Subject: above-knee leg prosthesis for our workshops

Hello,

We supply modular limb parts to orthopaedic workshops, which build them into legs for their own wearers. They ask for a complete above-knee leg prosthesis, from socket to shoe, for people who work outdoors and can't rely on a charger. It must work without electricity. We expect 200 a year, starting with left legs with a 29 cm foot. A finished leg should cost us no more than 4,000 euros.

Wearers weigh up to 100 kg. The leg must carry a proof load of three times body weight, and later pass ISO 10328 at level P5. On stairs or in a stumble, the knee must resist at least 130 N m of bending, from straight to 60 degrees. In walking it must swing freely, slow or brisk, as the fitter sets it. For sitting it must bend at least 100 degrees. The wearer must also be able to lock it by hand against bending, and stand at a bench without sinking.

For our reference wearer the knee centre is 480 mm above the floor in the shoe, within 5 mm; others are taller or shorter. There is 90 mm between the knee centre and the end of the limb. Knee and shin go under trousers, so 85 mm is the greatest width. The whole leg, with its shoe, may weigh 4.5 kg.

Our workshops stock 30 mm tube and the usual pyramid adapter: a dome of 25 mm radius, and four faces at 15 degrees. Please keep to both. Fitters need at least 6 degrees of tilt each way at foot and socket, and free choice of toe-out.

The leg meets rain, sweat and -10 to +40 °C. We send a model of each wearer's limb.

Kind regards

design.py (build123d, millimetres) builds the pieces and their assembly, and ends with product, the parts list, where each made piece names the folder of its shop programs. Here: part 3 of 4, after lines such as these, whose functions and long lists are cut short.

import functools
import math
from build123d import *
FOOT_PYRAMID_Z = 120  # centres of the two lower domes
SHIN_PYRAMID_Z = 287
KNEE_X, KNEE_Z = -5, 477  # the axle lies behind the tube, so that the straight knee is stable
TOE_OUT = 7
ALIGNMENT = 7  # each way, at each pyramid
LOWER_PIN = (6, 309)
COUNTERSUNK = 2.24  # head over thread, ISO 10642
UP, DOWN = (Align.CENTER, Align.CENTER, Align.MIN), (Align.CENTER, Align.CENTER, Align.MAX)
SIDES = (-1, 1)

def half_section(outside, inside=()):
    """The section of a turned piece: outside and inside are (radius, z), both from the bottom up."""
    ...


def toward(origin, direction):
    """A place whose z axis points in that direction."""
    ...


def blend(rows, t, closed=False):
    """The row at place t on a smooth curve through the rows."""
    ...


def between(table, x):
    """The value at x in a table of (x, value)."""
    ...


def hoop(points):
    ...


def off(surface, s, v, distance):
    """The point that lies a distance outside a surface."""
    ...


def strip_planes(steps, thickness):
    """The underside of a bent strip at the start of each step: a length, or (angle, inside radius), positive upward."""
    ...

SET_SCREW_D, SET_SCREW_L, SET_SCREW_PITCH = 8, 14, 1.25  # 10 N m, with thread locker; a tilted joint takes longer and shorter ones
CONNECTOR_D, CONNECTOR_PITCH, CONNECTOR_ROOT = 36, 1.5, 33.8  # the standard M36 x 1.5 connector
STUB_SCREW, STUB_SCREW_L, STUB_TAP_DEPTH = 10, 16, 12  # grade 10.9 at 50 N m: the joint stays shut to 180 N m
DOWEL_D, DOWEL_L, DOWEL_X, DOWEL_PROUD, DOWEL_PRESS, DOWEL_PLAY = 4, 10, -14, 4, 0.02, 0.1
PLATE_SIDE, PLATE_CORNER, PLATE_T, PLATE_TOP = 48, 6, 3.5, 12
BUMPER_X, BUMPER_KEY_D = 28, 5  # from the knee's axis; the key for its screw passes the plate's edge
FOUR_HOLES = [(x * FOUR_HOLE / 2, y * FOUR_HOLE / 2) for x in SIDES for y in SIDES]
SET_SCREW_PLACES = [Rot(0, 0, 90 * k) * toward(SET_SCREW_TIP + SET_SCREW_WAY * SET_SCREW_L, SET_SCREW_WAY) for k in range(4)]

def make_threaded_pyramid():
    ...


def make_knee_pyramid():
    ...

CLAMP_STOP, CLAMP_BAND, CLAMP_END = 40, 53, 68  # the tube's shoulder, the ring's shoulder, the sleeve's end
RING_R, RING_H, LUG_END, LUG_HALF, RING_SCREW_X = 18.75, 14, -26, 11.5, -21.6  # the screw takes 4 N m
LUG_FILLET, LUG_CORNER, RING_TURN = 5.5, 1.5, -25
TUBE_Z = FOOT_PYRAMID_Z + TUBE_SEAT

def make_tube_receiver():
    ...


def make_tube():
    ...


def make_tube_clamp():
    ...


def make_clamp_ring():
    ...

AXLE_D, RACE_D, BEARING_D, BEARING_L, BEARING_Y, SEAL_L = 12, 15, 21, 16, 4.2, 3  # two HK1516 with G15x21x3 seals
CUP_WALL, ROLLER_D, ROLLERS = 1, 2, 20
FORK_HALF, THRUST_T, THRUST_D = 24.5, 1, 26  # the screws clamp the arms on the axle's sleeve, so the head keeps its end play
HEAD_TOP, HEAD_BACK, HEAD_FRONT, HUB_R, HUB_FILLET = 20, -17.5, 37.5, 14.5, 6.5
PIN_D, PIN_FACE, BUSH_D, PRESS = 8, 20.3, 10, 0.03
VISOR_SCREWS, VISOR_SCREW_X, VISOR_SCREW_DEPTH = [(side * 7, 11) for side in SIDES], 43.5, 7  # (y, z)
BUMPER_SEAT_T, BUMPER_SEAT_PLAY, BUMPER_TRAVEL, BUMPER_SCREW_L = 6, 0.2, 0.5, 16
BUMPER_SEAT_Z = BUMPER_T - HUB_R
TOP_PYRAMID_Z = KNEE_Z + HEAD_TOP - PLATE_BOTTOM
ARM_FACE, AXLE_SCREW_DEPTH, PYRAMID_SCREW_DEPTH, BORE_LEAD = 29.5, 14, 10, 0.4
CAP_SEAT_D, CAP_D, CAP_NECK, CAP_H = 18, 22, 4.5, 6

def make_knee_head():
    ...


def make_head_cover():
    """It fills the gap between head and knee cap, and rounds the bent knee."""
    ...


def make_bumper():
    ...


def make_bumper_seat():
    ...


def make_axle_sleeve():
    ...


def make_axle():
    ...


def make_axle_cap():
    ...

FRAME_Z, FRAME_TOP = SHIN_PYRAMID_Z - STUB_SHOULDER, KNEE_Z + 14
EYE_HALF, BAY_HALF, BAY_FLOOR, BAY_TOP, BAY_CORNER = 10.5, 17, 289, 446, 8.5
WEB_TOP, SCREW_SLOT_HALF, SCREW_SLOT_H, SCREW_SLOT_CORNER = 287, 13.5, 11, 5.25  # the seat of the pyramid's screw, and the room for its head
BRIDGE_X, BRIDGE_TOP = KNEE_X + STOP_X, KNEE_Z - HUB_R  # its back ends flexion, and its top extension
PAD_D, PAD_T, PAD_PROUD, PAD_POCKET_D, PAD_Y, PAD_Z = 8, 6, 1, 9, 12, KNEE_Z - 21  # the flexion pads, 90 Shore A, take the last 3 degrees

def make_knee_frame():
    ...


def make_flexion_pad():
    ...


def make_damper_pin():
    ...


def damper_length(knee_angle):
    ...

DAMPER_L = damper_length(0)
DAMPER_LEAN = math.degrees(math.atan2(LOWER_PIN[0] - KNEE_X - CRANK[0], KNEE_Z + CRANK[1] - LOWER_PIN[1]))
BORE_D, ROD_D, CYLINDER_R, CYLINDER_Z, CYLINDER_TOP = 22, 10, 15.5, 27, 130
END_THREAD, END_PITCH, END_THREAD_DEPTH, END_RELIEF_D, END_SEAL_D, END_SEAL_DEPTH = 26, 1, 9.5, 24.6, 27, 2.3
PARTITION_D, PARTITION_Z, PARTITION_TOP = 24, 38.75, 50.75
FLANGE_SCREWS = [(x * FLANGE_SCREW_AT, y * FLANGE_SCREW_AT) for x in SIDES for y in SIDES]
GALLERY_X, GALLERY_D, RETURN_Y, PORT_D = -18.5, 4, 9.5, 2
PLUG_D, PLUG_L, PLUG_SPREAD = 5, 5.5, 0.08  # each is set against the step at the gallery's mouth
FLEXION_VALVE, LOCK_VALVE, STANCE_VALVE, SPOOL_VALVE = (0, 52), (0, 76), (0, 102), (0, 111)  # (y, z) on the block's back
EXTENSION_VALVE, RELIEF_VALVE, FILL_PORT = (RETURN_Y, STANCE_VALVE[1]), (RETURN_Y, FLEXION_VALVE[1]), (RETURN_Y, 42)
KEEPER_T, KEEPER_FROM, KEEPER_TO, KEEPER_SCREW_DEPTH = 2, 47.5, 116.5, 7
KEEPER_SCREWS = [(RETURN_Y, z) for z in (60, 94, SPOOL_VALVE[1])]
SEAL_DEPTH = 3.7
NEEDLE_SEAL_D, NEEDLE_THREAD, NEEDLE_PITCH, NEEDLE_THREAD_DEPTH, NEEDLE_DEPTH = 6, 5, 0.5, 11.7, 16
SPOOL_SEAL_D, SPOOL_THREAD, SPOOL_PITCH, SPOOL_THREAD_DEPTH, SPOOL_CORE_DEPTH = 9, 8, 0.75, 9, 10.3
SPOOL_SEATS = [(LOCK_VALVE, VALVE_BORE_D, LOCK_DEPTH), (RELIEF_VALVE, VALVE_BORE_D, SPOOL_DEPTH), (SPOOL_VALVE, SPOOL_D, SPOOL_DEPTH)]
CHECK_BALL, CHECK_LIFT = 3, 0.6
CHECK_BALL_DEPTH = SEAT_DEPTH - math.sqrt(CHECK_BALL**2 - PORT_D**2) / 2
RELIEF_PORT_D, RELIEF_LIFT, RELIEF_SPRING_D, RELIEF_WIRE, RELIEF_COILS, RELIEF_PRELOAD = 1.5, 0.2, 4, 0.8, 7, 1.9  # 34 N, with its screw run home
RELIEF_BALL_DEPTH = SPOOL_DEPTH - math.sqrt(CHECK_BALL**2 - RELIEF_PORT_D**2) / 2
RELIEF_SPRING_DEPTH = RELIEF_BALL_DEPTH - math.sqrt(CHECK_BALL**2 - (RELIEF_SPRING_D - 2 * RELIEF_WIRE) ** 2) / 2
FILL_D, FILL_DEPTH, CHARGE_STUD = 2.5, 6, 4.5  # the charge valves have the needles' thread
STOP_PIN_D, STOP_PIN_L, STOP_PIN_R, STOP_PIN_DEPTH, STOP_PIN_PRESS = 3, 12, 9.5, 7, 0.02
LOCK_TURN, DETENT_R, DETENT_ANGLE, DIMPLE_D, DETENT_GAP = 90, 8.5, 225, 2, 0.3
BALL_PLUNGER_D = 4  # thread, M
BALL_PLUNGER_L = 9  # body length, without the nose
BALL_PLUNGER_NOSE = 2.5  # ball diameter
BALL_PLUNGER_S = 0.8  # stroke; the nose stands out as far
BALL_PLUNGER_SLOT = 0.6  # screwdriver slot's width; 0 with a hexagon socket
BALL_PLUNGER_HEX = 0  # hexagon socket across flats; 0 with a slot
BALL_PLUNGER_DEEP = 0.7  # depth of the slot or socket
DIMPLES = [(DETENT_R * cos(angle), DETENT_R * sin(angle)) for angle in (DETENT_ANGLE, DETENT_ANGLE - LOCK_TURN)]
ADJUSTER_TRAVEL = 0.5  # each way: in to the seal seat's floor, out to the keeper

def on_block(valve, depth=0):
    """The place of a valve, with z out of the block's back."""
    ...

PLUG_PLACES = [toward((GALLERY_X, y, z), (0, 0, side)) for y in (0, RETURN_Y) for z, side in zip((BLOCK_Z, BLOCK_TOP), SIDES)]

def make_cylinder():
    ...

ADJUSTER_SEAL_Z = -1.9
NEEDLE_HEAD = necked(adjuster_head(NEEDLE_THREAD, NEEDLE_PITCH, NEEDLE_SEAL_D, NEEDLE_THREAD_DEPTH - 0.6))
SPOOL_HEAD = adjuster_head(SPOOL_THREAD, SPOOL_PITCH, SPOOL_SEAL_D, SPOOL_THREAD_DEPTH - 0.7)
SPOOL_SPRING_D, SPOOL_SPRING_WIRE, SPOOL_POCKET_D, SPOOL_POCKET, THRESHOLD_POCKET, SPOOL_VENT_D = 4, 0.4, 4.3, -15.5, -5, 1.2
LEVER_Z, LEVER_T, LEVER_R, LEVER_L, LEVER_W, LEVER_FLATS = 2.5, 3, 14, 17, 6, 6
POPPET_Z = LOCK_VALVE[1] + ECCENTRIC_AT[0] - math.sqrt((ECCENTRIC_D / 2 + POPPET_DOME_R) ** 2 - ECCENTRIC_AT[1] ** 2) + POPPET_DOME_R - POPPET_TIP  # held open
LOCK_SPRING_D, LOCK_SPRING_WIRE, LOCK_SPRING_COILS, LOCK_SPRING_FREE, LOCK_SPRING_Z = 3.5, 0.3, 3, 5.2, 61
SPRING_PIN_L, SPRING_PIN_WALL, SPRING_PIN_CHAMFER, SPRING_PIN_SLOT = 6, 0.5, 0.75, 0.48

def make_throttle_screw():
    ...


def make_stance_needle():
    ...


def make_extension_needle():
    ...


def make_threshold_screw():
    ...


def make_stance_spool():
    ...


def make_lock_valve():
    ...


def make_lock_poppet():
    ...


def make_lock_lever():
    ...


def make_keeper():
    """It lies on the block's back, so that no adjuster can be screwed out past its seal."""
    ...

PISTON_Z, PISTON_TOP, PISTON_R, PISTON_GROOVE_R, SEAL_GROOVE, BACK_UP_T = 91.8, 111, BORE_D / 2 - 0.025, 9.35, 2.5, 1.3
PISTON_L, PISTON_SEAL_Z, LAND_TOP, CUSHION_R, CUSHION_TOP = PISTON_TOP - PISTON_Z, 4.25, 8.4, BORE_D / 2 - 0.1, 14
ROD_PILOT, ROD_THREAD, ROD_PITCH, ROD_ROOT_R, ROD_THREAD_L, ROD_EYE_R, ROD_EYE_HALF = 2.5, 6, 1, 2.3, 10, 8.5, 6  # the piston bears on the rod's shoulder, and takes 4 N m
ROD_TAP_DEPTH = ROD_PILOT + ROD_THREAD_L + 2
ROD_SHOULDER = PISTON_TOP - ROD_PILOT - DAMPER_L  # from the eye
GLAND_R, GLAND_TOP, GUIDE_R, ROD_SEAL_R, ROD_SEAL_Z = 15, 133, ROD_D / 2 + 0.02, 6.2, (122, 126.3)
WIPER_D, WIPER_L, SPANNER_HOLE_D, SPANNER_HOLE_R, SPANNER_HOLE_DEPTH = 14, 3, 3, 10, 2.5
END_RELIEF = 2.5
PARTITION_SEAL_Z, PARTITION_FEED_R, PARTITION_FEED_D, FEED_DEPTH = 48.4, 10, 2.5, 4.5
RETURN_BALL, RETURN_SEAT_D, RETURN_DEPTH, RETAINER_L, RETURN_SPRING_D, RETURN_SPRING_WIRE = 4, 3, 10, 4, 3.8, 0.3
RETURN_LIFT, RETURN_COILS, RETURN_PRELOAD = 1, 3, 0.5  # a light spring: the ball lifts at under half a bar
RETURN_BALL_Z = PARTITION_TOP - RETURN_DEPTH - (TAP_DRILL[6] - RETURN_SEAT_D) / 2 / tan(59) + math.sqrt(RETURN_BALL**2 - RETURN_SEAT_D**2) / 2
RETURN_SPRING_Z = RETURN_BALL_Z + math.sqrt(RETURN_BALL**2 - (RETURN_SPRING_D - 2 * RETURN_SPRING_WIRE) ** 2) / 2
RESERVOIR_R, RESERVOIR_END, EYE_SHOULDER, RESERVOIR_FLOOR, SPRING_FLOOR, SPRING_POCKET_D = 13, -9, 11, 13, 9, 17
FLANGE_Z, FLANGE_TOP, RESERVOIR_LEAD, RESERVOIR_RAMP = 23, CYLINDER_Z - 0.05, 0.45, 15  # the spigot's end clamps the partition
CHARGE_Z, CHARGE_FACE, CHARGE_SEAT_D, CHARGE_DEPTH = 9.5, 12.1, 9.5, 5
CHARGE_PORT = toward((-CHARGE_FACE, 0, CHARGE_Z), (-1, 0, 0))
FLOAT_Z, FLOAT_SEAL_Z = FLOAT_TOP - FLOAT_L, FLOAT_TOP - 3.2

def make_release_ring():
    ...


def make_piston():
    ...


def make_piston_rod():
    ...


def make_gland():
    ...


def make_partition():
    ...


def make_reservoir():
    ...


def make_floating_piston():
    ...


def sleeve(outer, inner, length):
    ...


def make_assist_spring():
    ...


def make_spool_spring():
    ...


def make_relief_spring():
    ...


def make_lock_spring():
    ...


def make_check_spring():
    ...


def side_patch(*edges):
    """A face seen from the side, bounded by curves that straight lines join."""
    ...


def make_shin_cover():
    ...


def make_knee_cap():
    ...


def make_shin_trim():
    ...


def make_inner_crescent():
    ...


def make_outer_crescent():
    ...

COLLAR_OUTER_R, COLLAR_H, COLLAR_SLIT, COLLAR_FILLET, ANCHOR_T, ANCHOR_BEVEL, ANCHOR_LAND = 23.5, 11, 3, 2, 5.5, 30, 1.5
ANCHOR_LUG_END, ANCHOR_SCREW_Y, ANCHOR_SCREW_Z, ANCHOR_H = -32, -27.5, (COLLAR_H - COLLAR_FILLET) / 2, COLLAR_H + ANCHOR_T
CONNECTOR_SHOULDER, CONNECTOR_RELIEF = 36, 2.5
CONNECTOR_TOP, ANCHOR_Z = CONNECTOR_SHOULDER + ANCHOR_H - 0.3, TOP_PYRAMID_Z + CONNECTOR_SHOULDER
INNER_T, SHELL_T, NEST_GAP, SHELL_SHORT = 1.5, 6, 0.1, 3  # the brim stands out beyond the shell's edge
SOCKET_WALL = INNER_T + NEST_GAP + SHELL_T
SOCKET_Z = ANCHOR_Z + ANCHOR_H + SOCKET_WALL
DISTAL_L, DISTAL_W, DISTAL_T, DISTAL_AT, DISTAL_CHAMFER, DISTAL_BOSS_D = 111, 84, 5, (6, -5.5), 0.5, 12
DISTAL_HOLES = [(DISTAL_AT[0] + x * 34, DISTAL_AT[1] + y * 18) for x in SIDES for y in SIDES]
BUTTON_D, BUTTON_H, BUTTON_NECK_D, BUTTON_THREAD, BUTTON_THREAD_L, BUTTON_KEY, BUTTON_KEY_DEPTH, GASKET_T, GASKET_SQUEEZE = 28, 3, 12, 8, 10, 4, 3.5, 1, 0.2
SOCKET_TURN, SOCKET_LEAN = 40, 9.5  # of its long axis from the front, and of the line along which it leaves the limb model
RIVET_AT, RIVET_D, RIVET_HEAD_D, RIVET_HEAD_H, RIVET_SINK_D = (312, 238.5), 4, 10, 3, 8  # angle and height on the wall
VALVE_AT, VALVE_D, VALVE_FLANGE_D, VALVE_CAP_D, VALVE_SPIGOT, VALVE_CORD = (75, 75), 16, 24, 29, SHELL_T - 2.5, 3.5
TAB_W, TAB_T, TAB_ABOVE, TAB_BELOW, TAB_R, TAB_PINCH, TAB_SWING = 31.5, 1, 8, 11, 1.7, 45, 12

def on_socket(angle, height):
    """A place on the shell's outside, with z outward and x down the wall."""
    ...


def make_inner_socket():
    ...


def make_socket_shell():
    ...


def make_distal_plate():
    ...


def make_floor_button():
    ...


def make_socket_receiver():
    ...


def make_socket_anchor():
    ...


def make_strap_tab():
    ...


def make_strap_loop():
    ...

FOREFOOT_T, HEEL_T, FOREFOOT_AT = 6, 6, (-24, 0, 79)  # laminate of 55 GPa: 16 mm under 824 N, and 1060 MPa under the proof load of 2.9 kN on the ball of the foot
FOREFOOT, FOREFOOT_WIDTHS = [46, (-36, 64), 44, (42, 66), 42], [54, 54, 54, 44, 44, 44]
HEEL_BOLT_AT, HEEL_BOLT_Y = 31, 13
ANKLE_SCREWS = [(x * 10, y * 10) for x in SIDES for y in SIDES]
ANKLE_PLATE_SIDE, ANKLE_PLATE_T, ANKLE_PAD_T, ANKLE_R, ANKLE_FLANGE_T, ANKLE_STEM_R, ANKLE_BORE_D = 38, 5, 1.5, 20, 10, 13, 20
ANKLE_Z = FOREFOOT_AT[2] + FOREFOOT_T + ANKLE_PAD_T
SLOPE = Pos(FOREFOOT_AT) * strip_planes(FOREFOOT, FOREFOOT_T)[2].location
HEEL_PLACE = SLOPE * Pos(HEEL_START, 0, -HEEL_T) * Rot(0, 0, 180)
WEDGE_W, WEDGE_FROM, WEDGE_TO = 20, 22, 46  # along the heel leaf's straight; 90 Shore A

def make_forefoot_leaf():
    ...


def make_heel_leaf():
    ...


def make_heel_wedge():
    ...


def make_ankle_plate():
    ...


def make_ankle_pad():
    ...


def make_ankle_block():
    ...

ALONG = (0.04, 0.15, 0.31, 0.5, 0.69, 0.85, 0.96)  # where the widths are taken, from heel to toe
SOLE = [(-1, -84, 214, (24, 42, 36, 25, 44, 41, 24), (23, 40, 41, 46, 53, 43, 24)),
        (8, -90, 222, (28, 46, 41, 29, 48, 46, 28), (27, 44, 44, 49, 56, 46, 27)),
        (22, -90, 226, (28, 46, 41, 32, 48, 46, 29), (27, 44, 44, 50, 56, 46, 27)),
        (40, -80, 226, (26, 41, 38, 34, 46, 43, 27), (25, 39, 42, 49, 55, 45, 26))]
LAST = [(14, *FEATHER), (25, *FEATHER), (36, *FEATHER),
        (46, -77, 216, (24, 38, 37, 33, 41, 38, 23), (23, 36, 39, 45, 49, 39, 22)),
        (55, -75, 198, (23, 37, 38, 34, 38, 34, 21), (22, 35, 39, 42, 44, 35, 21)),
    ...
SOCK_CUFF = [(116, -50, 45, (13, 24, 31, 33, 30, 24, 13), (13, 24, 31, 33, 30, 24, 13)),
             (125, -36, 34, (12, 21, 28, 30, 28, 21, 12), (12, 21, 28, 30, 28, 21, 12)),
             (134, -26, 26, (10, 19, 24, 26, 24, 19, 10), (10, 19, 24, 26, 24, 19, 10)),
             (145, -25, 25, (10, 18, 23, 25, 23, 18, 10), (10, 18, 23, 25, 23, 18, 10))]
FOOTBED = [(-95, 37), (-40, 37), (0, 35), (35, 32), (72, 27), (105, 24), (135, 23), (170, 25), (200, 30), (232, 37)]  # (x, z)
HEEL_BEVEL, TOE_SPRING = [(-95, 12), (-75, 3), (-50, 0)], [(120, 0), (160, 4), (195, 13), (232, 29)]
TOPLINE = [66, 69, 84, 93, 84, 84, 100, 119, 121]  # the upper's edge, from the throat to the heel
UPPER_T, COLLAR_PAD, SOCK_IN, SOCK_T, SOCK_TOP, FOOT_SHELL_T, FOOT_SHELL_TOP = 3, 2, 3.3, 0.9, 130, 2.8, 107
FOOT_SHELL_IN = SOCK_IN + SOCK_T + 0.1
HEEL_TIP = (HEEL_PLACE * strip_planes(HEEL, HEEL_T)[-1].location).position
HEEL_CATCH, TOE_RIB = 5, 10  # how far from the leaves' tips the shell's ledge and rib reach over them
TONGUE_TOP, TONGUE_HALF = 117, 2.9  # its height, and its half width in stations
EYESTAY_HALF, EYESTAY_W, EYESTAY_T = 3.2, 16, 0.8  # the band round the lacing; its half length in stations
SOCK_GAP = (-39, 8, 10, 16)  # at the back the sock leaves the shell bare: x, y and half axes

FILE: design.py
LACE_D, EYELETS, KNOT = 3.5, (1.15, 1.6, 2.05, 2.5, 2.95), (84, 0, 101)
LAST_STATIONS = [k / 3 for k in range(48)]


def plan(z, back, front, inner, outer):
    """Sixteen points round a row, from the toe by the outer side."""
    xs = [back + (front - back) * f for f in ALONG]
    return [(front, 0, z), *[(x, w, z) for x, w in zip(xs, outer)][::-1], (back, 0, z), *((x, -w, z) for x, w in zip(xs, inner))]


def through(rows):
    """The surface through rows, by station and level."""
    plans = [plan(*row) for row in rows]
    return lambda s, v: Vector(blend([blend(points, s, closed=True) for points in plans], v))


last = through(LAST)


def level(z):
    return between([(row[0], k) for k, row in enumerate(LAST)], z)


def topline(s):
    return level(blend([(z,) for z in TOPLINE + TOPLINE[-2:0:-1]], s, closed=True)[0])


def inside_of(rows, depth):
    """The solid that lies a depth inside the surface through rows."""
    surface, top = through(rows), len(rows) - 1
    hoops = [hoop([off(surface, s, k / 2, -depth) for s in LAST_STATIONS]) for k in range(1, 2 * top - 1)]
    low, high = (hoop([(*tuple(off(surface, s, v, -depth))[:2], rows[v][0]) for s in LAST_STATIONS]) for v in (0, top))
    return Solid.make_loft([low, *hoops, high])


def above_footbed(lift, top=150):
    return side_patch([(x, z + lift) for x, z in FOOTBED], [(FOOTBED[-1][0], top)], [(FOOTBED[0][0], top)])


def foot_form(rows, depth, top=150):
    with BuildPart() as form:
        add(inside_of(rows, depth))
        extrude(above_footbed(depth - SOCK_IN, top), 80, both=True, mode=Mode.INTERSECT)
    return form.part


def foot_hollow():
    with BuildPart() as hollow:
        add(foot_form(LAST, FOOT_SHELL_IN + FOOT_SHELL_T))
        with Locations(HEEL_TIP + Vector(HEEL_CATCH, 0, HEEL_T + 0.1)):
            Box(50, 100, FOOT_SHELL_T, align=(Align.MAX, Align.CENTER, Align.MIN), mode=Mode.SUBTRACT)
        with Locations(Pos(FOREFOOT_AT) * strip_planes(FOREFOOT, FOREFOOT_T)[-1].location * Pos(-TOE_RIB, 0, FOREFOOT_T + 0.1)):
            Box(FOOT_SHELL_T, 100, 30, align=UP, mode=Mode.SUBTRACT)
    return hollow.part


def make_foot_shell():
    with BuildPart() as shell:
        add(foot_form(LAST, FOOT_SHELL_IN, FOOT_SHELL_TOP))
        add(foot_hollow(), mode=Mode.SUBTRACT)
    return shell.part


def make_sock():
    rows = LAST[:-2] + SOCK_CUFF
    with BuildPart() as sock:
        add(foot_form(rows, SOCK_IN, SOCK_TOP))
        add(foot_form(rows, SOCK_IN + SOCK_T), mode=Mode.SUBTRACT)
        with BuildSketch(Plane.XY.offset(FOOT_SHELL_TOP - 4)):
            with Locations(SOCK_GAP[:2]):
                Ellipse(*SOCK_GAP[2:], rotation=-25)
        extrude(amount=40, mode=Mode.SUBTRACT)
    return sock.part


def make_shoe_sole():
    surface = through(SOLE)
    with BuildPart() as sole:
        add(Solid.make_loft([hoop([surface(s, k / 2) for s in LAST_STATIONS]) for k in range(2 * len(SOLE) - 1)]))
        extrude(side_patch(HEEL_BEVEL, TOE_SPRING, FOOTBED[::-1]), 80, both=True, mode=Mode.INTERSECT)
    return sole.part


@functools.cache
def feather(s):
    return level(between(FOOTBED, last(s, 0).X) - 0.2)


def upper_point(s, f, distance):
    """f runs from the sole to the upper's edge."""
    return off(last, s, feather(s) + (topline(s) - feather(s)) * f, distance)


def make_shoe_upper():
    def band(f, distance):
        return hoop([upper_point(s, f, distance) for s in LAST_STATIONS])

    outer = [band(k / 12, COLLAR_PAD * (k / 12) ** 5) for k in range(13)]
    inner = [band(k / 12, -UPPER_T) for k in range(13)]
    roll = hoop([off(last, s, topline(s) + 0.15, (COLLAR_PAD - UPPER_T) / 2) for s in LAST_STATIONS])
    skins = [Shell.make_loft(hoops) for hoops in (outer, [outer[-1], roll, inner[-1]], inner, [inner[0], outer[0]])]
    with BuildPart() as upper:
        add(Solid(Shell([skin.face() for skin in skins])).fix())
    return upper.part


def make_shoe_eyestay():
    def point(s, across):
        f = 1 - across * 0.2 * EYESTAY_W / (upper_point(s, 1, 0) - upper_point(s, 0.8, 0)).length
        return upper_point(s, f, COLLAR_PAD * f**5 + 0.05)

    with BuildPart() as eyestay:
        face = Face.make_surface_from_array_of_points([[point(EYESTAY_HALF * k / 16, across / 6) for across in range(7)] for k in range(-16, 17)], tol=0.02)
        add(Solid.thicken(face, EYESTAY_T, normal_override=(1, 0, 1)))
    return eyestay.part


def make_shoe_tongue():
    def point(across, f):
        s = TONGUE_HALF * across
        low, high = topline(s) + 0.1, level(TONGUE_TOP - 9 * across**4)
        v = low + (high - low) * f
        return off(last, s, v, 0.5 - UPPER_T + 6 * max(v - level(90), 0))

    with BuildPart() as tongue:
        face = Face.make_surface_from_array_of_points([[point(k / 8, f / 10) for f in range(11)] for k in range(-8, 9)], tol=0.1)
        add(Solid.thicken(face, UPPER_T, normal_override=(1, 0, 1)))
    return tongue.part


def laces():
    """The lace's runs: crossed over the tongue from eyelet to eyelet, then the bow and its two ends."""
    def eyelet(s):
        return off(last, s, topline(s) - 0.4, COLLAR_PAD + 0.5)

    def over(a, b, lift):
        middle = (a + b) / 2
        return Vector(middle.X, 0, between([(row[2], row[0]) for row in LAST[:2:-1]], middle.X) + lift)

    knot = Vector(KNOT)
    runs = [[eyelet(EYELETS[0]), over(eyelet(EYELETS[0]), eyelet(-EYELETS[0]), 4), eyelet(-EYELETS[0])]]
    for side in SIDES:
        for low, high in zip(EYELETS, EYELETS[1:]):
            a, b = eyelet(side * low), eyelet(-side * high)
            runs.append([a, over(a, b, 4 + side), b])
        runs.append([eyelet(side * EYELETS[-1]), knot + Vector(-12, side * 14, 1), knot])
    for offsets in ([(0, 0, 0), (3, 20, 3), (15, 33, 5), (27, 35, 2), (20, 25, -3), (2, 2, 0)], [(0, 0, 0), (-5, -22, -7), (2, -37, -28), (12, -39, -36), (12, -27, -16), (2, -2, 0)],
                    [(0, 0, 1), (20, 6, -4), (42, 20, -17), (58, 28, -29)], [(0, 0, 1), (14, -10, -3), (30, -26, -22), (36, -39, -44)]):
        runs.append([knot + Vector(offset) for offset in offsets])
    return runs


# ---------------------------------------------------------------- bought pieces
def screw(d, length, head, key, key_depth):
    """head: its outline from the shank to the top."""
    tip = min(0.6, 0.12 * d)
    with BuildPart() as part:
        revolve(half_section([(d / 2 - tip, -length), (d / 2, tip - length), *head]), Axis.Z)
        with BuildSketch(Plane.XY.offset(head[-1][1])):
            RegularPolygon(key / 2, 6, major_radius=False)
        extrude(amount=-key_depth, mode=Mode.SUBTRACT)
    return part.part


def make_set_screw(d, length):
    return screw(d, length, [(d / 2, 0)], d / 2, 0.39 * length)


def make_cap_screw(d, length):
    head, key = {4: (7, 3), 5: (8.5, 4), 10: (16, 8)}[d]
    return screw(d, length, [(d / 2, 0), (head / 2, 0), (head / 2, 0.9 * d), (head / 2 - 0.08 * d, d)], key, 0.55 * d)


def make_button_screw(d, length):
    head, high, key = {4: (7.6, 2.2, 2.5), 6: (10.5, 3.3, 4)}[d]
    return screw(d, length, [(d / 2, 0), (head / 2, 0), (head / 2, 0.15 * high), (0.62 * key, high, 0.62 * head)], key, 0.6 * high)


def make_countersunk_screw(d, length):
    return screw(d, length, [(d / 2, (1 - COUNTERSUNK) * d / 2), (COUNTERSUNK * d / 2, 0)], 2 * d / 3, 0.44 * d)


def make_lock_nut():
    with BuildPart() as nut:
        with BuildSketch():
            RegularPolygon(5, 6, major_radius=False)
        extrude(amount=5.2)
        Cylinder(4.6, 7, align=UP)
        Hole(3)
    return nut.part


def make_hollow_screw():
    with BuildPart() as part:
        with BuildSketch():
            Circle(3)
            RegularPolygon(1.5, 6, major_radius=False, mode=Mode.SUBTRACT)
        extrude(amount=-RETAINER_L)
    return part.part


def make_charge_valve():
    with BuildPart() as valve:
        revolve(half_section([(NEEDLE_THREAD / 2, -CHARGE_STUD), (NEEDLE_THREAD / 2, 0), (3, 0), (3, 7), (2.5, 7.5)]), Axis.Z)  # with its cap on
        with BuildSketch():
            RegularPolygon(4, 6, major_radius=False)
        extrude(amount=2.5)
    return valve.part

def make_ball_plunger_body():
    r = BALL_PLUNGER_NOSE / 2
    lip = 0.12 * r
    mouth = math.sqrt(r * r - max(0, r - BALL_PLUNGER_S - lip) ** 2) + 0.02
    with BuildPart() as body:
        with Locations((0, 0, -BALL_PLUNGER_L / 2)):
            Cylinder(BALL_PLUNGER_D / 2, BALL_PLUNGER_L)
        chamfer(body.edges().filter_by(GeomType.CIRCLE), 0.08 * BALL_PLUNGER_D)
        with Locations((0, 0, -lip / 2)):
            Cylinder(mouth, lip, mode=Mode.SUBTRACT)  # rolled in, keeps the ball
        with Locations((0, 0, -lip - 0.3 * BALL_PLUNGER_L)):
            Cylinder(r + 0.05, 0.6 * BALL_PLUNGER_L, mode=Mode.SUBTRACT)  # room for the spring
        if BALL_PLUNGER_SLOT:
            with Locations((0, 0, BALL_PLUNGER_DEEP / 2 - BALL_PLUNGER_L)):
                Box(2 * BALL_PLUNGER_D, BALL_PLUNGER_SLOT, BALL_PLUNGER_DEEP, mode=Mode.SUBTRACT)
        else:
            with BuildSketch(Plane.XY.offset(-BALL_PLUNGER_L)):
                RegularPolygon(BALL_PLUNGER_HEX / 2, 6, major_radius=False)
            extrude(amount=BALL_PLUNGER_DEEP, mode=Mode.SUBTRACT)
    return body.part


def make_ball_plunger_ball():
    with BuildPart() as ball:
        with Locations((0, 0, BALL_PLUNGER_S - BALL_PLUNGER_NOSE / 2)):
            Sphere(BALL_PLUNGER_NOSE / 2)
    return ball.part


def make_o_ring(bore, cord):
    with BuildPart() as ring:
        Torus((bore + cord) / 2, cord / 2)
    return ring.part


def make_ball(d):
    with BuildPart() as ball:
        Sphere(d / 2)
    return ball.part


def make_pin(d, length):
    with BuildPart() as pin:
        Cylinder(d / 2, length, align=UP)
        chamfer(pin.edges().filter_by(GeomType.CIRCLE), 0.1 * d)
    return pin.part


def make_spring_pin():
    with BuildPart() as pin:
        Cylinder(GALLERY_D / 2, SPRING_PIN_L, align=DOWN)
        chamfer(pin.edges().filter_by(GeomType.CIRCLE), SPRING_PIN_CHAMFER, SPRING_PIN_WALL / 2)
        Hole(GALLERY_D / 2 - SPRING_PIN_WALL)
        with Locations((0, -GALLERY_D / 2)):
            Box(SPRING_PIN_SLOT, GALLERY_D, SPRING_PIN_L, align=DOWN, mode=Mode.SUBTRACT)
    return pin.part


def make_bearing_cup():
    with BuildPart() as cup:
        Cylinder(BEARING_D / 2, BEARING_L)
        fillet(cup.edges().filter_by(GeomType.CIRCLE), 0.8 * CUP_WALL)  # drawn and rolled over
        Cylinder(BEARING_D / 2 - CUP_WALL, BEARING_L - 2 * CUP_WALL, mode=Mode.SUBTRACT)
        Cylinder(RACE_D / 2 + 0.2 * ROLLER_D, BEARING_L, mode=Mode.SUBTRACT)  # the lips keep the cage in
    return Pos(0, 0, BEARING_L / 2) * cup.part


def make_bearing_needles():
    middle, room = (RACE_D + ROLLER_D) / 2, BEARING_L - 2 * CUP_WALL
    with BuildPart() as needles:
        Cylinder(middle + 0.25 * ROLLER_D, room - 0.2)  # the cage
        Cylinder(middle - 0.2 * ROLLER_D, room, mode=Mode.SUBTRACT)
        with PolarLocations(middle, ROLLERS):
            Cylinder(ROLLER_D / 2 - 0.01, room - 0.4 * ROLLER_D - 0.6)
    return Pos(0, 0, BEARING_L / 2) * needles.part


def make_flanged_bush():
    with BuildPart() as bush:
        Cylinder(BUSH_D / 2, 8.5, align=DOWN)
        Cylinder(7.5, 1, align=UP)
        Hole(PIN_D / 2)
    return bush.part


def make_rivet_post():
    grip, head = SHELL_T + 2 * TAB_T - 0.2, RIVET_SINK_D / 2 - 0.22
    with BuildPart() as post:
        revolve(half_section([(head, -grip), (RIVET_D / 2, head - RIVET_D / 2 - grip), (RIVET_D / 2, RIVET_HEAD_H / 2)]), Axis.Z)
    return post.part


def make_rivet_cap():
    with BuildPart() as cap:
        revolve(half_section([(RIVET_HEAD_D / 2, 0), (0.5, RIVET_HEAD_H, 5.7)]), Axis.Z)
        Cylinder(RIVET_D / 2, RIVET_HEAD_H / 2 + 0.2, align=UP, mode=Mode.SUBTRACT)
    return cap.part


def make_valve_seat():
    inner = -SOCKET_WALL - 0.9
    with BuildPart() as seat:
        revolve(half_section([(VALVE_FLANGE_D / 2 - 1, inner - 1.5), (VALVE_FLANGE_D / 2, inner), (VALVE_D / 2, inner), (VALVE_D / 2, 5)]), Axis.Z)
        Hole(4)
    return seat.part


def make_valve_cap():
    with BuildPart() as cap:
        spigot, rim = VALVE_FLANGE_D / 2, VALVE_CAP_D / 2
        revolve(half_section([(spigot, -VALVE_SPIGOT), (spigot, -0.2), (rim, -0.2), (rim, 4), (rim - 4, 8), (4, 8), (4, 10), (3, 11)]), Axis.Z)
        with Locations((0, 0, 6)):
            Cylinder(VALVE_D / 2, 10, align=DOWN, mode=Mode.SUBTRACT)
    return cap.part


if __name__ == "__main__":
    foot = Rot(0, 0, TOE_OUT)
    foot_joint = foot * Pos(0, 0, FOOT_PYRAMID_Z)
    shin_joint = Pos(0, 0, SHIN_PYRAMID_Z) * Rot(180, 0, 0)
    top_joint = Pos(0, 0, TOP_PYRAMID_Z)
    knee = Pos(KNEE_X, 0, KNEE_Z)
    ring = Pos(0, 0, SHIN_PYRAMID_Z - CLAMP_BAND - RING_H) * Rot(0, 0, RING_TURN)
    damper = Pos(LOWER_PIN[0], 0, LOWER_PIN[1]) * Rot(0, -DAMPER_LEAN, 0)
    eye = damper * Pos(0, 0, DAMPER_L)
    socket = Pos(0, 0, SOCKET_Z) * Rot(0, 0, SOCKET_TURN) * Rot(0, -SOCKET_LEAN, 0)
    tab = socket * on_socket(*RIVET_AT) * Rot(0, 0, TAB_SWING)
    loop = tab * Pos(TAB_BELOW, 0, TAB_T + TAB_R)
    valve = socket * on_socket(*VALVE_AT)
    ankle_plate = foot * Pos(0, 0, FOREFOOT_AT[2]) * Rot(180, 0, 0)
    anchor = Pos(0, 0, ANCHOR_Z) * Rot(0, 0, SOCKET_TURN)
    distal = anchor * Pos(0, 0, ANCHOR_H + SHELL_T)
    charge_ports = [damper * CHARGE_PORT, damper * on_block(FILL_PORT)]
    throttles = [damper * on_block(v) for v in (FLEXION_VALVE, EXTENSION_VALVE)]
    needle, spool, lock, relief = (damper * on_block(v) for v in (STANCE_VALVE, SPOOL_VALVE, LOCK_VALVE, RELIEF_VALVE))
    detent = lock * toward((*DIMPLES[0], DETENT_GAP), (0, 0, -1))

    def sideways(at, y):
        """Places on both sides, with z outward."""
        return [at * toward((0, side * y, 0), (0, side, 0)) for side in SIDES]

    def along(z):
        return damper * Pos(0, 0, z)

    def gallery(z):
        return damper * Pos(GALLERY_X, LOCK_VALVE[0], z)

    set_screw = make_set_screw(SET_SCREW_D, SET_SCREW_L)
    assembly = Compound(children=[
        foot * make_shoe_sole(),  # Shoe sole-1
        foot * make_shoe_upper(),  # Shoe upper-1
        foot * make_shoe_eyestay(),  # Shoe eyestay-1
        foot * make_shoe_tongue(),  # Shoe tongue-1
        foot * make_sock(),  # Sock-1
        foot * make_foot_shell(),  # Foot shell-1
        foot * Pos(FOREFOOT_AT) * make_forefoot_leaf(),  # Forefoot leaf-1
        foot * HEEL_PLACE * make_heel_leaf(),  # Heel leaf-1
        foot * Plane.XZ.offset(-WEDGE_W / 2).location * make_heel_wedge(),  # Heel wedge-1
        *[foot * SLOPE * toward((HEEL_BOLT_AT, side * HEEL_BOLT_Y, -HEEL_T), (0, 0, -1)) * make_button_screw(6, 22) for side in SIDES],  # Heel bolt
        *[foot * SLOPE * Pos(HEEL_BOLT_AT, side * HEEL_BOLT_Y, FOREFOOT_T) * sleeve(12, 6.4, 1.6) for side in SIDES],  # Heel washer
        *[foot * SLOPE * Pos(HEEL_BOLT_AT, side * HEEL_BOLT_Y, FOREFOOT_T + 1.6) * make_lock_nut() for side in SIDES],  # Heel nut
        ankle_plate * make_ankle_plate(),  # Ankle plate-1
        foot * Pos(0, 0, ANKLE_Z - ANKLE_PAD_T) * make_ankle_pad(),  # Ankle pad-1
        foot_joint * make_ankle_block(),  # Ankle block-1
        *[ankle_plate * Pos(x, y, ANKLE_PLATE_T) * make_countersunk_screw(6, 20) for x, y in ANKLE_SCREWS],  # Ankle screw
        *[joint * place * set_screw for joint in (foot_joint, shin_joint, top_joint) for place in SET_SCREW_PLACES],  # Set screw
        foot_joint * make_tube_receiver(),  # Tube receiver-1
        foot * Pos(0, 0, TUBE_Z) * make_tube(),  # Tube-1
        shin_joint * make_tube_clamp(),  # Tube clamp-1
        ring * make_clamp_ring(),  # Clamp ring-1
        ring * toward((RING_SCREW_X, -LUG_HALF, RING_H / 2), (0, -1, 0)) * make_cap_screw(5, 20),  # Ring screw-1
        shin_joint * Rot(0, 0, 180) * make_threaded_pyramid(),  # Threaded pyramid-1
        Pos(0, 0, WEB_TOP) * make_cap_screw(STUB_SCREW, STUB_SCREW_L),  # Stub screw-1
        Pos(DOWEL_X, 0, FRAME_Z - DOWEL_PROUD) * make_pin(DOWEL_D, DOWEL_L),  # Pyramid dowel-1
        make_knee_frame(),  # Knee frame-1
        *[toward((BRIDGE_X + PAD_T - PAD_PROUD, side * PAD_Y, PAD_Z), (-1, 0, 0)) * make_flexion_pad() for side in SIDES],  # Flexion pad
        make_shin_cover(),  # Shin cover-1
        make_knee_cap(),  # Knee cap-1
        make_shin_trim(),  # Shin trim-1
        make_inner_crescent(),  # Inner crescent-1
        make_outer_crescent(),  # Outer crescent-1
        knee * Rot(90, 0, 0) * make_axle(),  # Axle-1
        knee * Rot(90, 0, 0) * make_axle_sleeve(),  # Axle sleeve-1
        *[place * make_axle_cap() for place in sideways(knee, ARM_FACE)],  # Axle cap
        *[place * make_countersunk_screw(6, 16) for place in sideways(knee, ARM_FACE + CAP_H)],  # Axle screw
        *[place * sleeve(THRUST_D, RACE_D + 0.1, THRUST_T) for place in sideways(knee, FORK_HALF - THRUST_T)],  # Thrust washer
        knee * make_knee_head(),  # Knee head-1
        *[place * make_bearing_cup() for place in sideways(knee, BEARING_Y)],  # Bearing cup
        *[place * make_bearing_needles() for place in sideways(knee, BEARING_Y)],  # Bearing needles
        *[place * sleeve(BEARING_D, RACE_D, SEAL_L) for place in sideways(knee, BEARING_Y + BEARING_L + 0.1)],  # Bearing seal
        knee * Pos(BUMPER_X, 0, -HUB_R) * make_bumper(),  # Bumper-1
        knee * Pos(BUMPER_X, 0, BUMPER_SEAT_Z) * make_bumper_seat(),  # Bumper seat-1
        knee * Pos(BUMPER_X, 0, BUMPER_SEAT_Z + BUMPER_SEAT_T + BUMPER_SCREW_L) * make_set_screw(6, BUMPER_SCREW_L),  # Bumper screw-1
        knee * make_head_cover(),  # Head cover-1
        *[knee * toward((VISOR_SCREW_X, y, z), (1, 0, 0)) * make_countersunk_screw(3, 12) for y, z in VISOR_SCREWS],  # Head cover screw
        top_joint * make_knee_pyramid(),  # Knee pyramid-1
        *[top_joint * Pos(x, y, PLATE_TOP) * make_button_screw(6, 12) for x, y in FOUR_HOLES],  # Pyramid screw
        *[at * Rot(90, 0, 0) * make_damper_pin() for at in (damper, eye)],  # Damper pin
        *[place * sleeve(9, 4.3, 0.8) for at in (damper, eye) for place in sideways(at, PIN_FACE)],  # Pin washer
        *[place * make_button_screw(4, 8) for at in (damper, eye) for place in sideways(at, PIN_FACE + 0.8)],  # Pin screw
        damper * make_cylinder(),  # Cylinder-1
        damper * make_reservoir(),  # Reservoir-1
        *[damper * toward((x, y, FLANGE_Z), (0, 0, -1)) * make_cap_screw(4, 12) for x, y in FLANGE_SCREWS],  # Flange screw
        *[place * sleeve(9, 5, 1) for place in charge_ports],  # Charge seal
        *[place * Pos(0, 0, 1) * make_charge_valve() for place in charge_ports],  # Charge valve
        *[place * make_flanged_bush() for place in sideways(damper, EYE_HALF)],  # Eye bush
        along(SPRING_FLOOR) * make_assist_spring(),  # Assist spring-1
        damper * make_floating_piston(),  # Floating piston-1
        damper * make_partition(),  # Partition-1
        along(RETURN_BALL_Z) * make_ball(RETURN_BALL),  # Return ball-1
        along(RETURN_SPRING_Z) * make_check_spring(),  # Check spring-1
        along(PARTITION_TOP) * make_hollow_screw(),  # Check retainer-1
        along(PISTON_Z) * make_piston(),  # Piston-1
        along(PISTON_Z + PISTON_SEAL_Z + SEAL_GROOVE / 2) * sleeve(BORE_D - 0.02, 2 * PISTON_GROOVE_R, BACK_UP_T),  # Back-up ring-1
        damper * make_release_ring(),  # Release ring-1
        eye * make_piston_rod(),  # Piston rod-1
        eye * toward((0, -ROD_EYE_HALF, 0), (0, 1, 0)) * sleeve(BUSH_D, PIN_D + 0.04, 2 * ROD_EYE_HALF),  # Rod bush-1
        damper * make_gland(),  # Gland-1
        along(GLAND_TOP - WIPER_L) * sleeve(WIPER_D, ROD_D, WIPER_L),  # Rod wiper-1
        *[along(z) * make_o_ring(18.5, 2) for z in (PISTON_Z + PISTON_SEAL_Z, FLOAT_SEAL_Z)],  # Piston seal
        *[along(z) * make_o_ring(9.7, 1.5) for z in ROD_SEAL_Z],  # Rod seal
        *[along(z) * make_o_ring(24.3, 1.5) for z in (CYLINDER_TOP - END_SEAL_DEPTH / 2, CYLINDER_Z + END_SEAL_DEPTH / 2)],  # End seal
        along(PARTITION_SEAL_Z) * make_o_ring(21.3, 1.5),  # Partition seal-1
        *[damper * place * Pos(0, 0, -PLUG_L) * make_pin(PLUG_D + PLUG_SPREAD, PLUG_L) for place in PLUG_PLACES],  # Gallery plug
        throttles[0] * make_throttle_screw(),  # Throttle screw-1
        throttles[0] * Pos(0, 0, -CHECK_BALL_DEPTH) * make_ball(CHECK_BALL),  # Check ball-1
        throttles[1] * make_extension_needle(),  # Extension needle-1
        needle * make_stance_needle(),  # Stance needle-1
        *[place * Pos(0, 0, ADJUSTER_SEAL_Z) * make_o_ring(4.2, 1) for place in (*throttles, needle)],  # Needle seal
        spool * make_stance_spool(),  # Stance spool-1
        spool * Pos(0, 0, SPOOL_POCKET) * make_spool_spring(),  # Spool spring-1
        spool * make_threshold_screw(),  # Threshold screw-1
        lock * make_lock_valve(),  # Lock valve-1
        gallery(POPPET_Z) * make_lock_poppet(),  # Lock poppet-1
        gallery(LOCK_SPRING_Z) * make_lock_spring(),  # Lock spring-1
        gallery(LOCK_SPRING_Z) * make_spring_pin(),  # Spring pin-1
        relief * Pos(0, 0, -RELIEF_BALL_DEPTH) * make_ball(CHECK_BALL),  # Relief ball-1
        relief * Pos(0, 0, -RELIEF_SPRING_DEPTH) * make_relief_spring(),  # Relief spring-1
        relief * Pos(0, 0, -ADJUSTER_TRAVEL) * make_threshold_screw(),  # Relief screw-1
        *[place * Pos(0, 0, ADJUSTER_SEAL_Z) * make_o_ring(7.2, 1) for place in (spool, lock, relief * Pos(0, 0, -ADJUSTER_TRAVEL))],  # Valve seal
        damper * on_block((0, 0)) * make_keeper(),  # Keeper-1
        *[damper * on_block(at, -KEEPER_T) * make_countersunk_screw(3, 8) for at in KEEPER_SCREWS],  # Keeper screw
        lock * Pos(0, 0, LEVER_Z) * make_lock_lever(),  # Lock lever-1
        detent * make_ball_plunger_body(),  # Detent body-1
        detent * make_ball_plunger_ball(),  # Detent ball-1
        lock * Pos(0, 0, LEVER_Z + LEVER_T) * sleeve(9, 4.3, 0.8),  # Lever washer-1
        lock * Pos(0, 0, LEVER_Z + LEVER_T + 0.8) * make_button_screw(4, 8),  # Lever screw-1
        lock * Pos(STOP_PIN_R, 0, 0.5 - STOP_PIN_DEPTH) * make_pin(STOP_PIN_D, STOP_PIN_L),  # Stop pin-1
        top_joint * make_socket_receiver(),  # Socket receiver-1
        anchor * make_socket_anchor(),  # Socket anchor-1
        anchor * toward((LUG_HALF, ANCHOR_SCREW_Y, ANCHOR_SCREW_Z), (1, 0, 0)) * make_cap_screw(5, 20),  # Anchor screw-1
        socket * make_socket_shell(),  # Socket shell-1
        socket * make_inner_socket(),  # Inner socket-1
        distal * make_distal_plate(),  # Distal plate-1
        *[anchor * toward((x, y, ANCHOR_H - ANCHOR_T), (0, 0, -1)) * make_countersunk_screw(6, 16) for x, y in DISTAL_HOLES],  # Socket screw
        distal * Pos(0, 0, DISTAL_T + INNER_T) * sleeve(BUTTON_D, BUTTON_NECK_D, GASKET_T),  # Floor gasket-1
        distal * Pos(0, 0, DISTAL_T) * make_floor_button(),  # Floor button-1
        valve * make_valve_seat(),  # Valve seat-1
        valve * Pos(0, 0, -(SHELL_T + VALVE_SPIGOT) / 2 - 0.2) * make_o_ring(VALVE_D, VALVE_CORD),  # Valve gasket-1
        valve * make_valve_cap(),  # Valve cap-1
        tab * Pos(-TAB_ABOVE, 0, 0) * make_strap_tab(),  # Strap tab-1
        loop * make_strap_loop(),  # Strap loop-1
        tab * Pos(0, 0, 2 * TAB_T + 0.02) * make_rivet_post(),  # Rivet post-1
        tab * Pos(0, 0, 2 * TAB_T + 0.02) * make_rivet_cap(),  # Rivet cap-1
    ])

    def made(name, material, finish, **more):
        return {name: {"folder": name.lower().replace(" ", "_"), "material": material, "finish": finish, **more}}

    def bought(name, what, material=None, finish=None, **more):
        return {name: {"bought": what, **({"material": material} if material else {}), **({"finish": finish} if finish else {}), **more}}

    def thread(male, d, pitch, z0, z1, place=Location()):
        return {"male": male, "d": d, "pitch": pitch, "from": (place * Pos(0, 0, z0)).position, "to": (place * Pos(0, 0, z1)).position}

    def copies(name, *numbers):
        return [f"{name}-{k}" for k in numbers]

    def ones(*names):
        return [f"{name}-1" for name in names]

    def way(place, local=(0, 0, 1)):
        return (place * Pos(local)).position - place.position

    def put(what, direction=None, travel=30, **more):
        return {"put": [what] if isinstance(what, str) else what, **({"from": direction, "travel": travel} if direction else {}), **more}

    def group(name, *steps):
        return {"group": name, "steps": list(steps)}

    def from_sides(name, first=1):
        return [put(f"{name}-{k}", (0, side, 0), 20) for k, side in enumerate(SIDES, first)]

    def sealed(name, part, seal):
        return group(name, put(part), put(seal, in_place="opened"))

    def valve_thread(d, pitch, depth, at):
        return thread(False, d, pitch, -SEAL_DEPTH, -depth, on_block(at))

    ALLOY, STAINLESS = "aluminium 7075-T6", "stainless steel 303"
    HARD_STAINLESS = "stainless steel 420"
    ZINC_FLAKE = "#8b8e90 paint"  # zinc-flake coating, on the strong screws that the weather reaches
    BLACK, ANODISED, MATT, TRAINER = "#151515 paint", "#161616 anodised", "#1b1b1b plastic", "trainer, left, size 45"
    SPRING_FOOT = "laminate spring foot with pyramid, left, 29 cm, for 100 kg, tested to ISO 10328 P5"
    BEARING, PLUNGER = "drawn cup needle bearing HK1516, 15 x 21 x 16", "ball plunger M4 x 9, slot, steel, 4 to 9 N"
    foot_bolts = [copy for name in ("Heel bolt", "Heel washer", "Heel nut") for copy in copies(name, 1, 2)]
    leaves, ankle = ones("Forefoot leaf", "Heel leaf", "Heel wedge") + foot_bolts, ones("Ankle plate", "Ankle pad", "Ankle block") + copies("Ankle screw", 1, 2, 3, 4)
    shoe = ones("Shoe sole", "Shoe upper", "Shoe eyestay", "Shoe tongue")
    needle_thread = [thread(True, NEEDLE_THREAD, NEEDLE_PITCH, NEEDLE_HEAD[0][1], NEEDLE_HEAD[2][1])]
    spool_thread = [thread(True, SPOOL_THREAD, SPOOL_PITCH, SPOOL_HEAD[0][1], SPOOL_HEAD[2][1])]
    up, down, rod_way, back = (0, 0, 1), (0, 0, -1), way(damper), way(spool)

    # Each pyramid joint: its name, place, the bodies of pyramid and receiver as the tree has them, the receiver's body, and its pyramid.
    alignments = [("foot pyramid", foot_joint, "ankle", "pylon", "pylon", "Ankle block-1"), ("shin pyramid", shin_joint, "collar", "shank", "collar", "Threaded pyramid-1"),
                  ("top pyramid", top_joint, "head", "socket", "socket", "Knee pyramid-1")]
    BACKED_OUT = 1260  # three and a half turns
    alignment_joints, set_screw_steps = [], []
    for j, (name, at, on, moves, holder, pyramid_copy) in enumerate(alignments):
        numbers = range(4 * j + 1, 4 * j + 5)
        alignment_joints.append({"name": name, "type": "ball", "on": on, "moves": moves, "at": at.position, "axis": up,
                                 "range": {"tilt": [-ALIGNMENT, ALIGNMENT], "lean": [-ALIGNMENT, ALIGNMENT], "turn": [0, 0]},
                                 "after": {f"set screw {k}": BACKED_OUT for k in numbers}, "holds_by": [f"Set screw-{numbers[0]}", pyramid_copy]})
        alignment_joints += [{"name": f"set screw {k}", "type": "screw", "on": holder, "moves": f"set screw {k}", "at": (at * place).position, "axis": way(at * place),
                              "pitch": SET_SCREW_PITCH, "range": [0, 360 * SET_SCREW_L / SET_SCREW_PITCH], "comes_out": True} for k, place in zip(numbers, SET_SCREW_PLACES)]
        set_screw_steps.append([put(f"Set screw-{k}", way(at * place), 16) for k, place in zip(numbers, SET_SCREW_PLACES)])

    adjusters = [("swing flexion", throttles[0], NEEDLE_PITCH, "Throttle screw-1", "Needle seal-1"), ("swing extension", throttles[1], NEEDLE_PITCH, "Extension needle-1", "Needle seal-2"),
                 ("stance flexion", needle, NEEDLE_PITCH, "Stance needle-1", "Needle seal-3"), ("threshold", spool, SPOOL_PITCH, "Threshold screw-1", "Valve seal-1")]
    check_valves = [("flexion check", throttles[0], CHECK_LIFT, "Check ball-1"), ("return check", along(RETURN_BALL_Z), RETURN_LIFT, "Return ball-1"),
                    ("relief", relief, RELIEF_LIFT, "Relief ball-1")]

    def stride(knee_angle, shank_lean, seconds):
        displaced = (damper_length(knee_angle) - DAMPER_L) * (ROD_D / BORE_D) ** 2  # by the rod, into the reservoir
        aligned = {f"{name}.{axis}": 0 for name, *_ in alignments for axis in ("tilt", "lean", "turn")}
        return {"move": {"knee": knee_angle, "foot spring": shank_lean, "reservoir": displaced, "toe-out": 0, **aligned}, "seconds": seconds}

    product = {
        "name": "Transfemoral leg prosthesis with a single-axis hydraulic knee",
        "yearly": 200,
        "pieces": {
            **bought("Shoe sole", TRAINER, "foam", "#1c1c1c rubber", grams=190),
            **bought("Shoe upper", TRAINER, "fabric", "#202020 fabric", grams=92),
            **bought("Shoe eyestay", TRAINER, "fabric", "#2b2b2b fabric", grams=3),
            **bought("Shoe tongue", TRAINER, "fabric", "#262626 fabric", grams=15),
            **bought("Sock", "trainer sock, size 45", "fabric", "#0c0c0c fabric", grams=18),
            **bought("Foot shell", "cosmetic foot shell, left, 29 cm", "TPU", "#d9b48f plastic", grams=205),
            **bought("Forefoot leaf", SPRING_FOOT, "carbon and glass fibre laminate", "#161616 plastic", grams=106),
            **bought("Heel leaf", SPRING_FOOT, "carbon and glass fibre laminate", "#161616 plastic", grams=81),
            **bought("Heel wedge", SPRING_FOOT, "polyurethane rubber", "black rubber", grams=10),
            **bought("Heel bolt", SPRING_FOOT, "alloy steel", "bright steel", grams=6),
            **bought("Heel washer", SPRING_FOOT, "steel", "bright steel", grams=1),
            **bought("Heel nut", SPRING_FOOT, "steel", "bright steel", grams=2.7),
            **bought("Ankle plate", SPRING_FOOT, ALLOY, "aluminium", grams=16),
            **bought("Ankle pad", SPRING_FOOT, "phenolic laminate", "#5a3a22 plastic", grams=2.3),
            **bought("Ankle block", SPRING_FOOT, "titanium", "stainless steel", grams=160),
            **bought("Ankle screw", SPRING_FOOT, "alloy steel", "bright steel", grams=5.3),
            **bought("Set screw", "ISO4026 M8x14", finish="stainless steel"),
            **made("Tube receiver", ALLOY, ANODISED),
            **made("Tube", ALLOY, ANODISED),
            **made("Tube clamp", ALLOY, "aluminium"),
            **made("Clamp ring", ALLOY, ANODISED),
            **bought("Ring screw", "ISO4762 M5x20", "alloy steel", ZINC_FLAKE),
            **made("Threaded pyramid", HARD_STAINLESS, "bright steel"),
            **bought("Stub screw", "ISO4762 M10x16", "alloy steel", ZINC_FLAKE),
            **bought("Pyramid dowel", "hardened dowel pin 4 m6 x 10, steel, ISO 8734", "hardened steel", "bright steel", grams=1),
            **made("Knee frame", ALLOY, ANODISED),
            **made("Flexion pad", "rubber NBR", "black rubber"),
            **made("Shin cover", "PA12", "#141414 plastic"),
            **made("Knee cap", "PA12", MATT),
            **made("Shin trim", "resin", "chrome", flexible=True),  # it springs into its recess; the three trims have a mirror lacquer, not plating
            **made("Inner crescent", "resin", "chrome"),
            **made("Outer crescent", "resin", "chrome"),
            **made("Axle", HARD_STAINLESS, "bright steel"),
            **made("Axle sleeve", "bearing steel 100Cr6", "bright steel"),
            **made("Axle cap", ALLOY, ANODISED),
            **bought("Axle screw", "ISO10642 M6x16", "alloy steel", ZINC_FLAKE),
            **bought("Thrust washer", "polymer thrust washer 15 x 26 x 1", "PTFE", "black plastic", grams=0.7),
            **made("Knee head", ALLOY, ANODISED),
            **bought("Bearing cup", BEARING, "case-hardened sheet steel", "bright steel", grams=8.25),

            **bought("Bearing needles", BEARING, "bearing steel 100Cr6 needles in a steel cage", "bright steel", grams=6.75),
            **bought("Bearing seal", "shaft sealing ring G15x21x3", "rubber NBR", "black rubber", grams=1),
            **made("Bumper", "rubber NBR", "black rubber"),
            **made("Bumper seat", ALLOY, "aluminium"),
            **bought("Bumper screw", "ISO4026 M6x16", "alloy steel", ZINC_FLAKE),
            **made("Head cover", "PA12", "#141414 plastic"),
            **bought("Head cover screw", "ISO10642 M3x12", "alloy steel", ZINC_FLAKE),
            **made("Knee pyramid", HARD_STAINLESS, BLACK),
            **bought("Pyramid screw", "ISO7380 M6x12", "alloy steel", ZINC_FLAKE),
            **made("Damper pin", HARD_STAINLESS, "bright steel"),
            **bought("Pin washer", "ISO7089 M4", "steel", ZINC_FLAKE),
            **bought("Pin screw", "ISO7380 M4x8", "alloy steel", ZINC_FLAKE),
            **made("Cylinder", ALLOY, "#8f9193 hard anodised", threads=[
                thread(False, END_THREAD, END_PITCH, CYLINDER_TOP - END_SEAL_DEPTH, CYLINDER_TOP - END_THREAD_DEPTH),
                thread(False, NEEDLE_THREAD, NEEDLE_PITCH, 0, -FILL_DEPTH, on_block(FILL_PORT)),
                *(valve_thread(NEEDLE_THREAD, NEEDLE_PITCH, NEEDLE_THREAD_DEPTH, at) for at in (FLEXION_VALVE, STANCE_VALVE, EXTENSION_VALVE)),
                *(valve_thread(SPOOL_THREAD, SPOOL_PITCH, SPOOL_THREAD_DEPTH, at) for at, *_ in SPOOL_SEATS)]),
            **made("Reservoir", ALLOY, "#8f9193 hard anodised", threads=[thread(False, NEEDLE_THREAD, NEEDLE_PITCH, 0, -CHARGE_DEPTH, CHARGE_PORT)]),
            **bought("Flange screw", "ISO4762 M4x12", finish="stainless steel"),
            **bought("Eye bush", "flanged composite bush 8 x 10 x 9.5, flange 15", "mild steel strip with sintered bronze and PTFE lining", "tin-plated steel", grams=2.75),
            **made("Assist spring", "spring steel", "bright steel"),
            **made("Floating piston", "acetal (POM)", "white plastic"),
            **made("Partition", ALLOY, "aluminium"),
            **bought("Return ball", f"BALL {RETURN_BALL}"),
            **made("Check spring", "spring steel", "bright steel"),
            **bought("Check retainer", "hollow lock screw M6 x 4", "steel", "blackened steel", grams=0.6, threads=[thread(True, 6, 1, 0, -RETAINER_L)]),
            **made("Piston", "phosphor bronze", "bronze", threads=[thread(False, ROD_THREAD, ROD_PITCH, PISTON_L - ROD_PILOT, PISTON_L - ROD_TAP_DEPTH)]),
            **bought("Back-up ring", "scarf-cut back-up ring 18.7 x 22 x 1.3, PTFE", "PTFE", "white plastic", grams=0.3),
            **made("Release ring", "phosphor bronze", "bronze"),
            **made("Piston rod", "alloy steel 42CrMo4", "chrome", threads=[thread(True, ROD_THREAD, ROD_PITCH, ROD_SHOULDER - ROD_THREAD_L, ROD_SHOULDER - 2.5)]),
            **bought("Rod bush", "wrapped composite bush 8 x 10 x 12", "mild steel strip with sintered bronze and PTFE lining", "tin-plated steel", grams=2.54),
            **made("Gland", "phosphor bronze", "bronze", threads=[thread(True, END_THREAD, END_PITCH, CYLINDER_TOP - END_THREAD_DEPTH + 0.3, CYLINDER_TOP - END_RELIEF)]),
            **bought("Rod wiper", "rod wiper 10 x 14 x 3", "rubber NBR", "black rubber", grams=0.4),
            **bought("Piston seal", "ORING 18.5x2", "rubber NBR"),
            **bought("Rod seal", "ORING 9.7x1.5", "rubber NBR"),
            **bought("End seal", "ORING 24.3x1.5", "rubber NBR"),
            **bought("Partition seal", "ORING 21.3x1.5", "rubber NBR"),
            **bought("Gallery plug", "expander sealing plug 5 x 5.5, 350 bar", "stainless steel", "stainless steel", grams=0.8),
            **made("Throttle screw", STAINLESS, "stainless steel", threads=needle_thread),
            **bought("Check ball", f"BALL {CHECK_BALL}"),
            **made("Extension needle", STAINLESS, "stainless steel", threads=needle_thread),
            **made("Stance needle", STAINLESS, "stainless steel", threads=needle_thread),
            **bought("Needle seal", "ORING 4.2x1", "rubber NBR"),
            **made("Stance spool", HARD_STAINLESS, "bright steel"),
            **made("Spool spring", "spring steel", "bright steel"),
            **made("Threshold screw", STAINLESS, "stainless steel", threads=spool_thread),
            **made("Lock valve", STAINLESS, "stainless steel", threads=spool_thread),
            **made("Lock poppet", HARD_STAINLESS, "bright steel"),
            **made("Lock spring", "spring steel", "bright steel"),
            **bought("Spring pin", "slotted spring pin ISO 13337 4 x 6, light duty", "spring steel", "oiled spring steel", grams=0.23),
            **bought("Relief ball", f"BALL {CHECK_BALL}"),
            **made("Relief spring", "spring steel", "bright steel"),
            **made("Relief screw", STAINLESS, "stainless steel", threads=spool_thread, folder="threshold_screw"),
            **bought("Valve seal", "ORING 7.2x1", "rubber NBR"),
            **made("Keeper", ALLOY, ANODISED),
            **bought("Keeper screw", "ISO10642 M3x8", finish="stainless steel"),
            **made("Lock lever", ALLOY, ANODISED),
            **bought("Detent body", PLUNGER, "mild steel", "blackened steel", grams=0.67, threads=[thread(True, BALL_PLUNGER_D, 0.7, -BALL_PLUNGER_L, 0)]),
            **bought("Detent ball", PLUNGER, "bearing steel 100Cr6", "bright steel", grams=0.064),
            **bought("Lever washer", "ISO7089 M4", "steel", ZINC_FLAKE),
            **bought("Lever screw", "ISO7380 M4x8", "alloy steel", ZINC_FLAKE),
            **bought("Stop pin", "hardened dowel pin 3 m6 x 12, steel, ISO 8734", "hardened steel", "bright steel", grams=0.7),
            **bought("Charge seal", "flat sealing ring DIN 7603 5 x 9 x 1, copper", "copper", "copper", grams=0.4),
            **bought("Charge valve", "self-closing charge valve M5 x 0.5 with high-pressure core and cap, for oil and nitrogen to 100 bar", "brass", "nickel", grams=2.7,
                     threads=[thread(True, NEEDLE_THREAD, NEEDLE_PITCH, 0, -CHARGE_STUD)]),
            **made("Socket receiver", ALLOY, ANODISED, threads=[thread(True, CONNECTOR_D, CONNECTOR_PITCH, CONNECTOR_SHOULDER + CONNECTOR_RELIEF, CONNECTOR_TOP)]),
            **made("Socket anchor", ALLOY, ANODISED, threads=[thread(False, CONNECTOR_D, CONNECTOR_PITCH, 0, ANCHOR_H)]),
            **bought("Anchor screw", "ISO4762 M5x20", "alloy steel", ZINC_FLAKE),
            **made("Socket shell", "PP", "#121212 gloss plastic"),
            **made("Inner socket", "LDPE", MATT),
            **made("Distal plate", ALLOY, "aluminium"),
            **bought("Socket screw", "ISO10642 M6x16", finish="stainless steel"),
            **made("Floor button", ALLOY, ANODISED, threads=[thread(True, BUTTON_THREAD, 1.25, -BUTTON_THREAD_L, -2)]),
            **bought("Floor gasket", "flat rubber washer 12 x 28 x 1", "rubber NBR", "black rubber", grams=0.6),
            **bought("Valve gasket", f"ORING {VALVE_D}x{VALVE_CORD}", "rubber NBR"),
            **bought("Valve seat", "threaded seat ring M16 x 1 for a suction socket", "acetal (POM)", "black plastic", grams=3, threads=[thread(True, VALVE_D, 1, 0, 5)]),
            **bought("Valve cap", "push-button air expulsion valve M16 x 1", "acetal (POM)", "black plastic", grams=4, threads=[thread(False, VALVE_D, 1, 0, 6)]),
            **made("Strap tab", "PP", "#222222 plastic", set=True),
            **made("Strap loop", "stainless steel 304", "#4a4a48 paint"),
            **bought("Rivet post", "countersunk post 4 x 9 of a two-part speedy rivet", "brass", "blackened steel", grams=1.1),
            **bought("Rivet cap", "domed cap 10 of a two-part speedy rivet", "brass", "blackened steel", grams=0.7),
        },
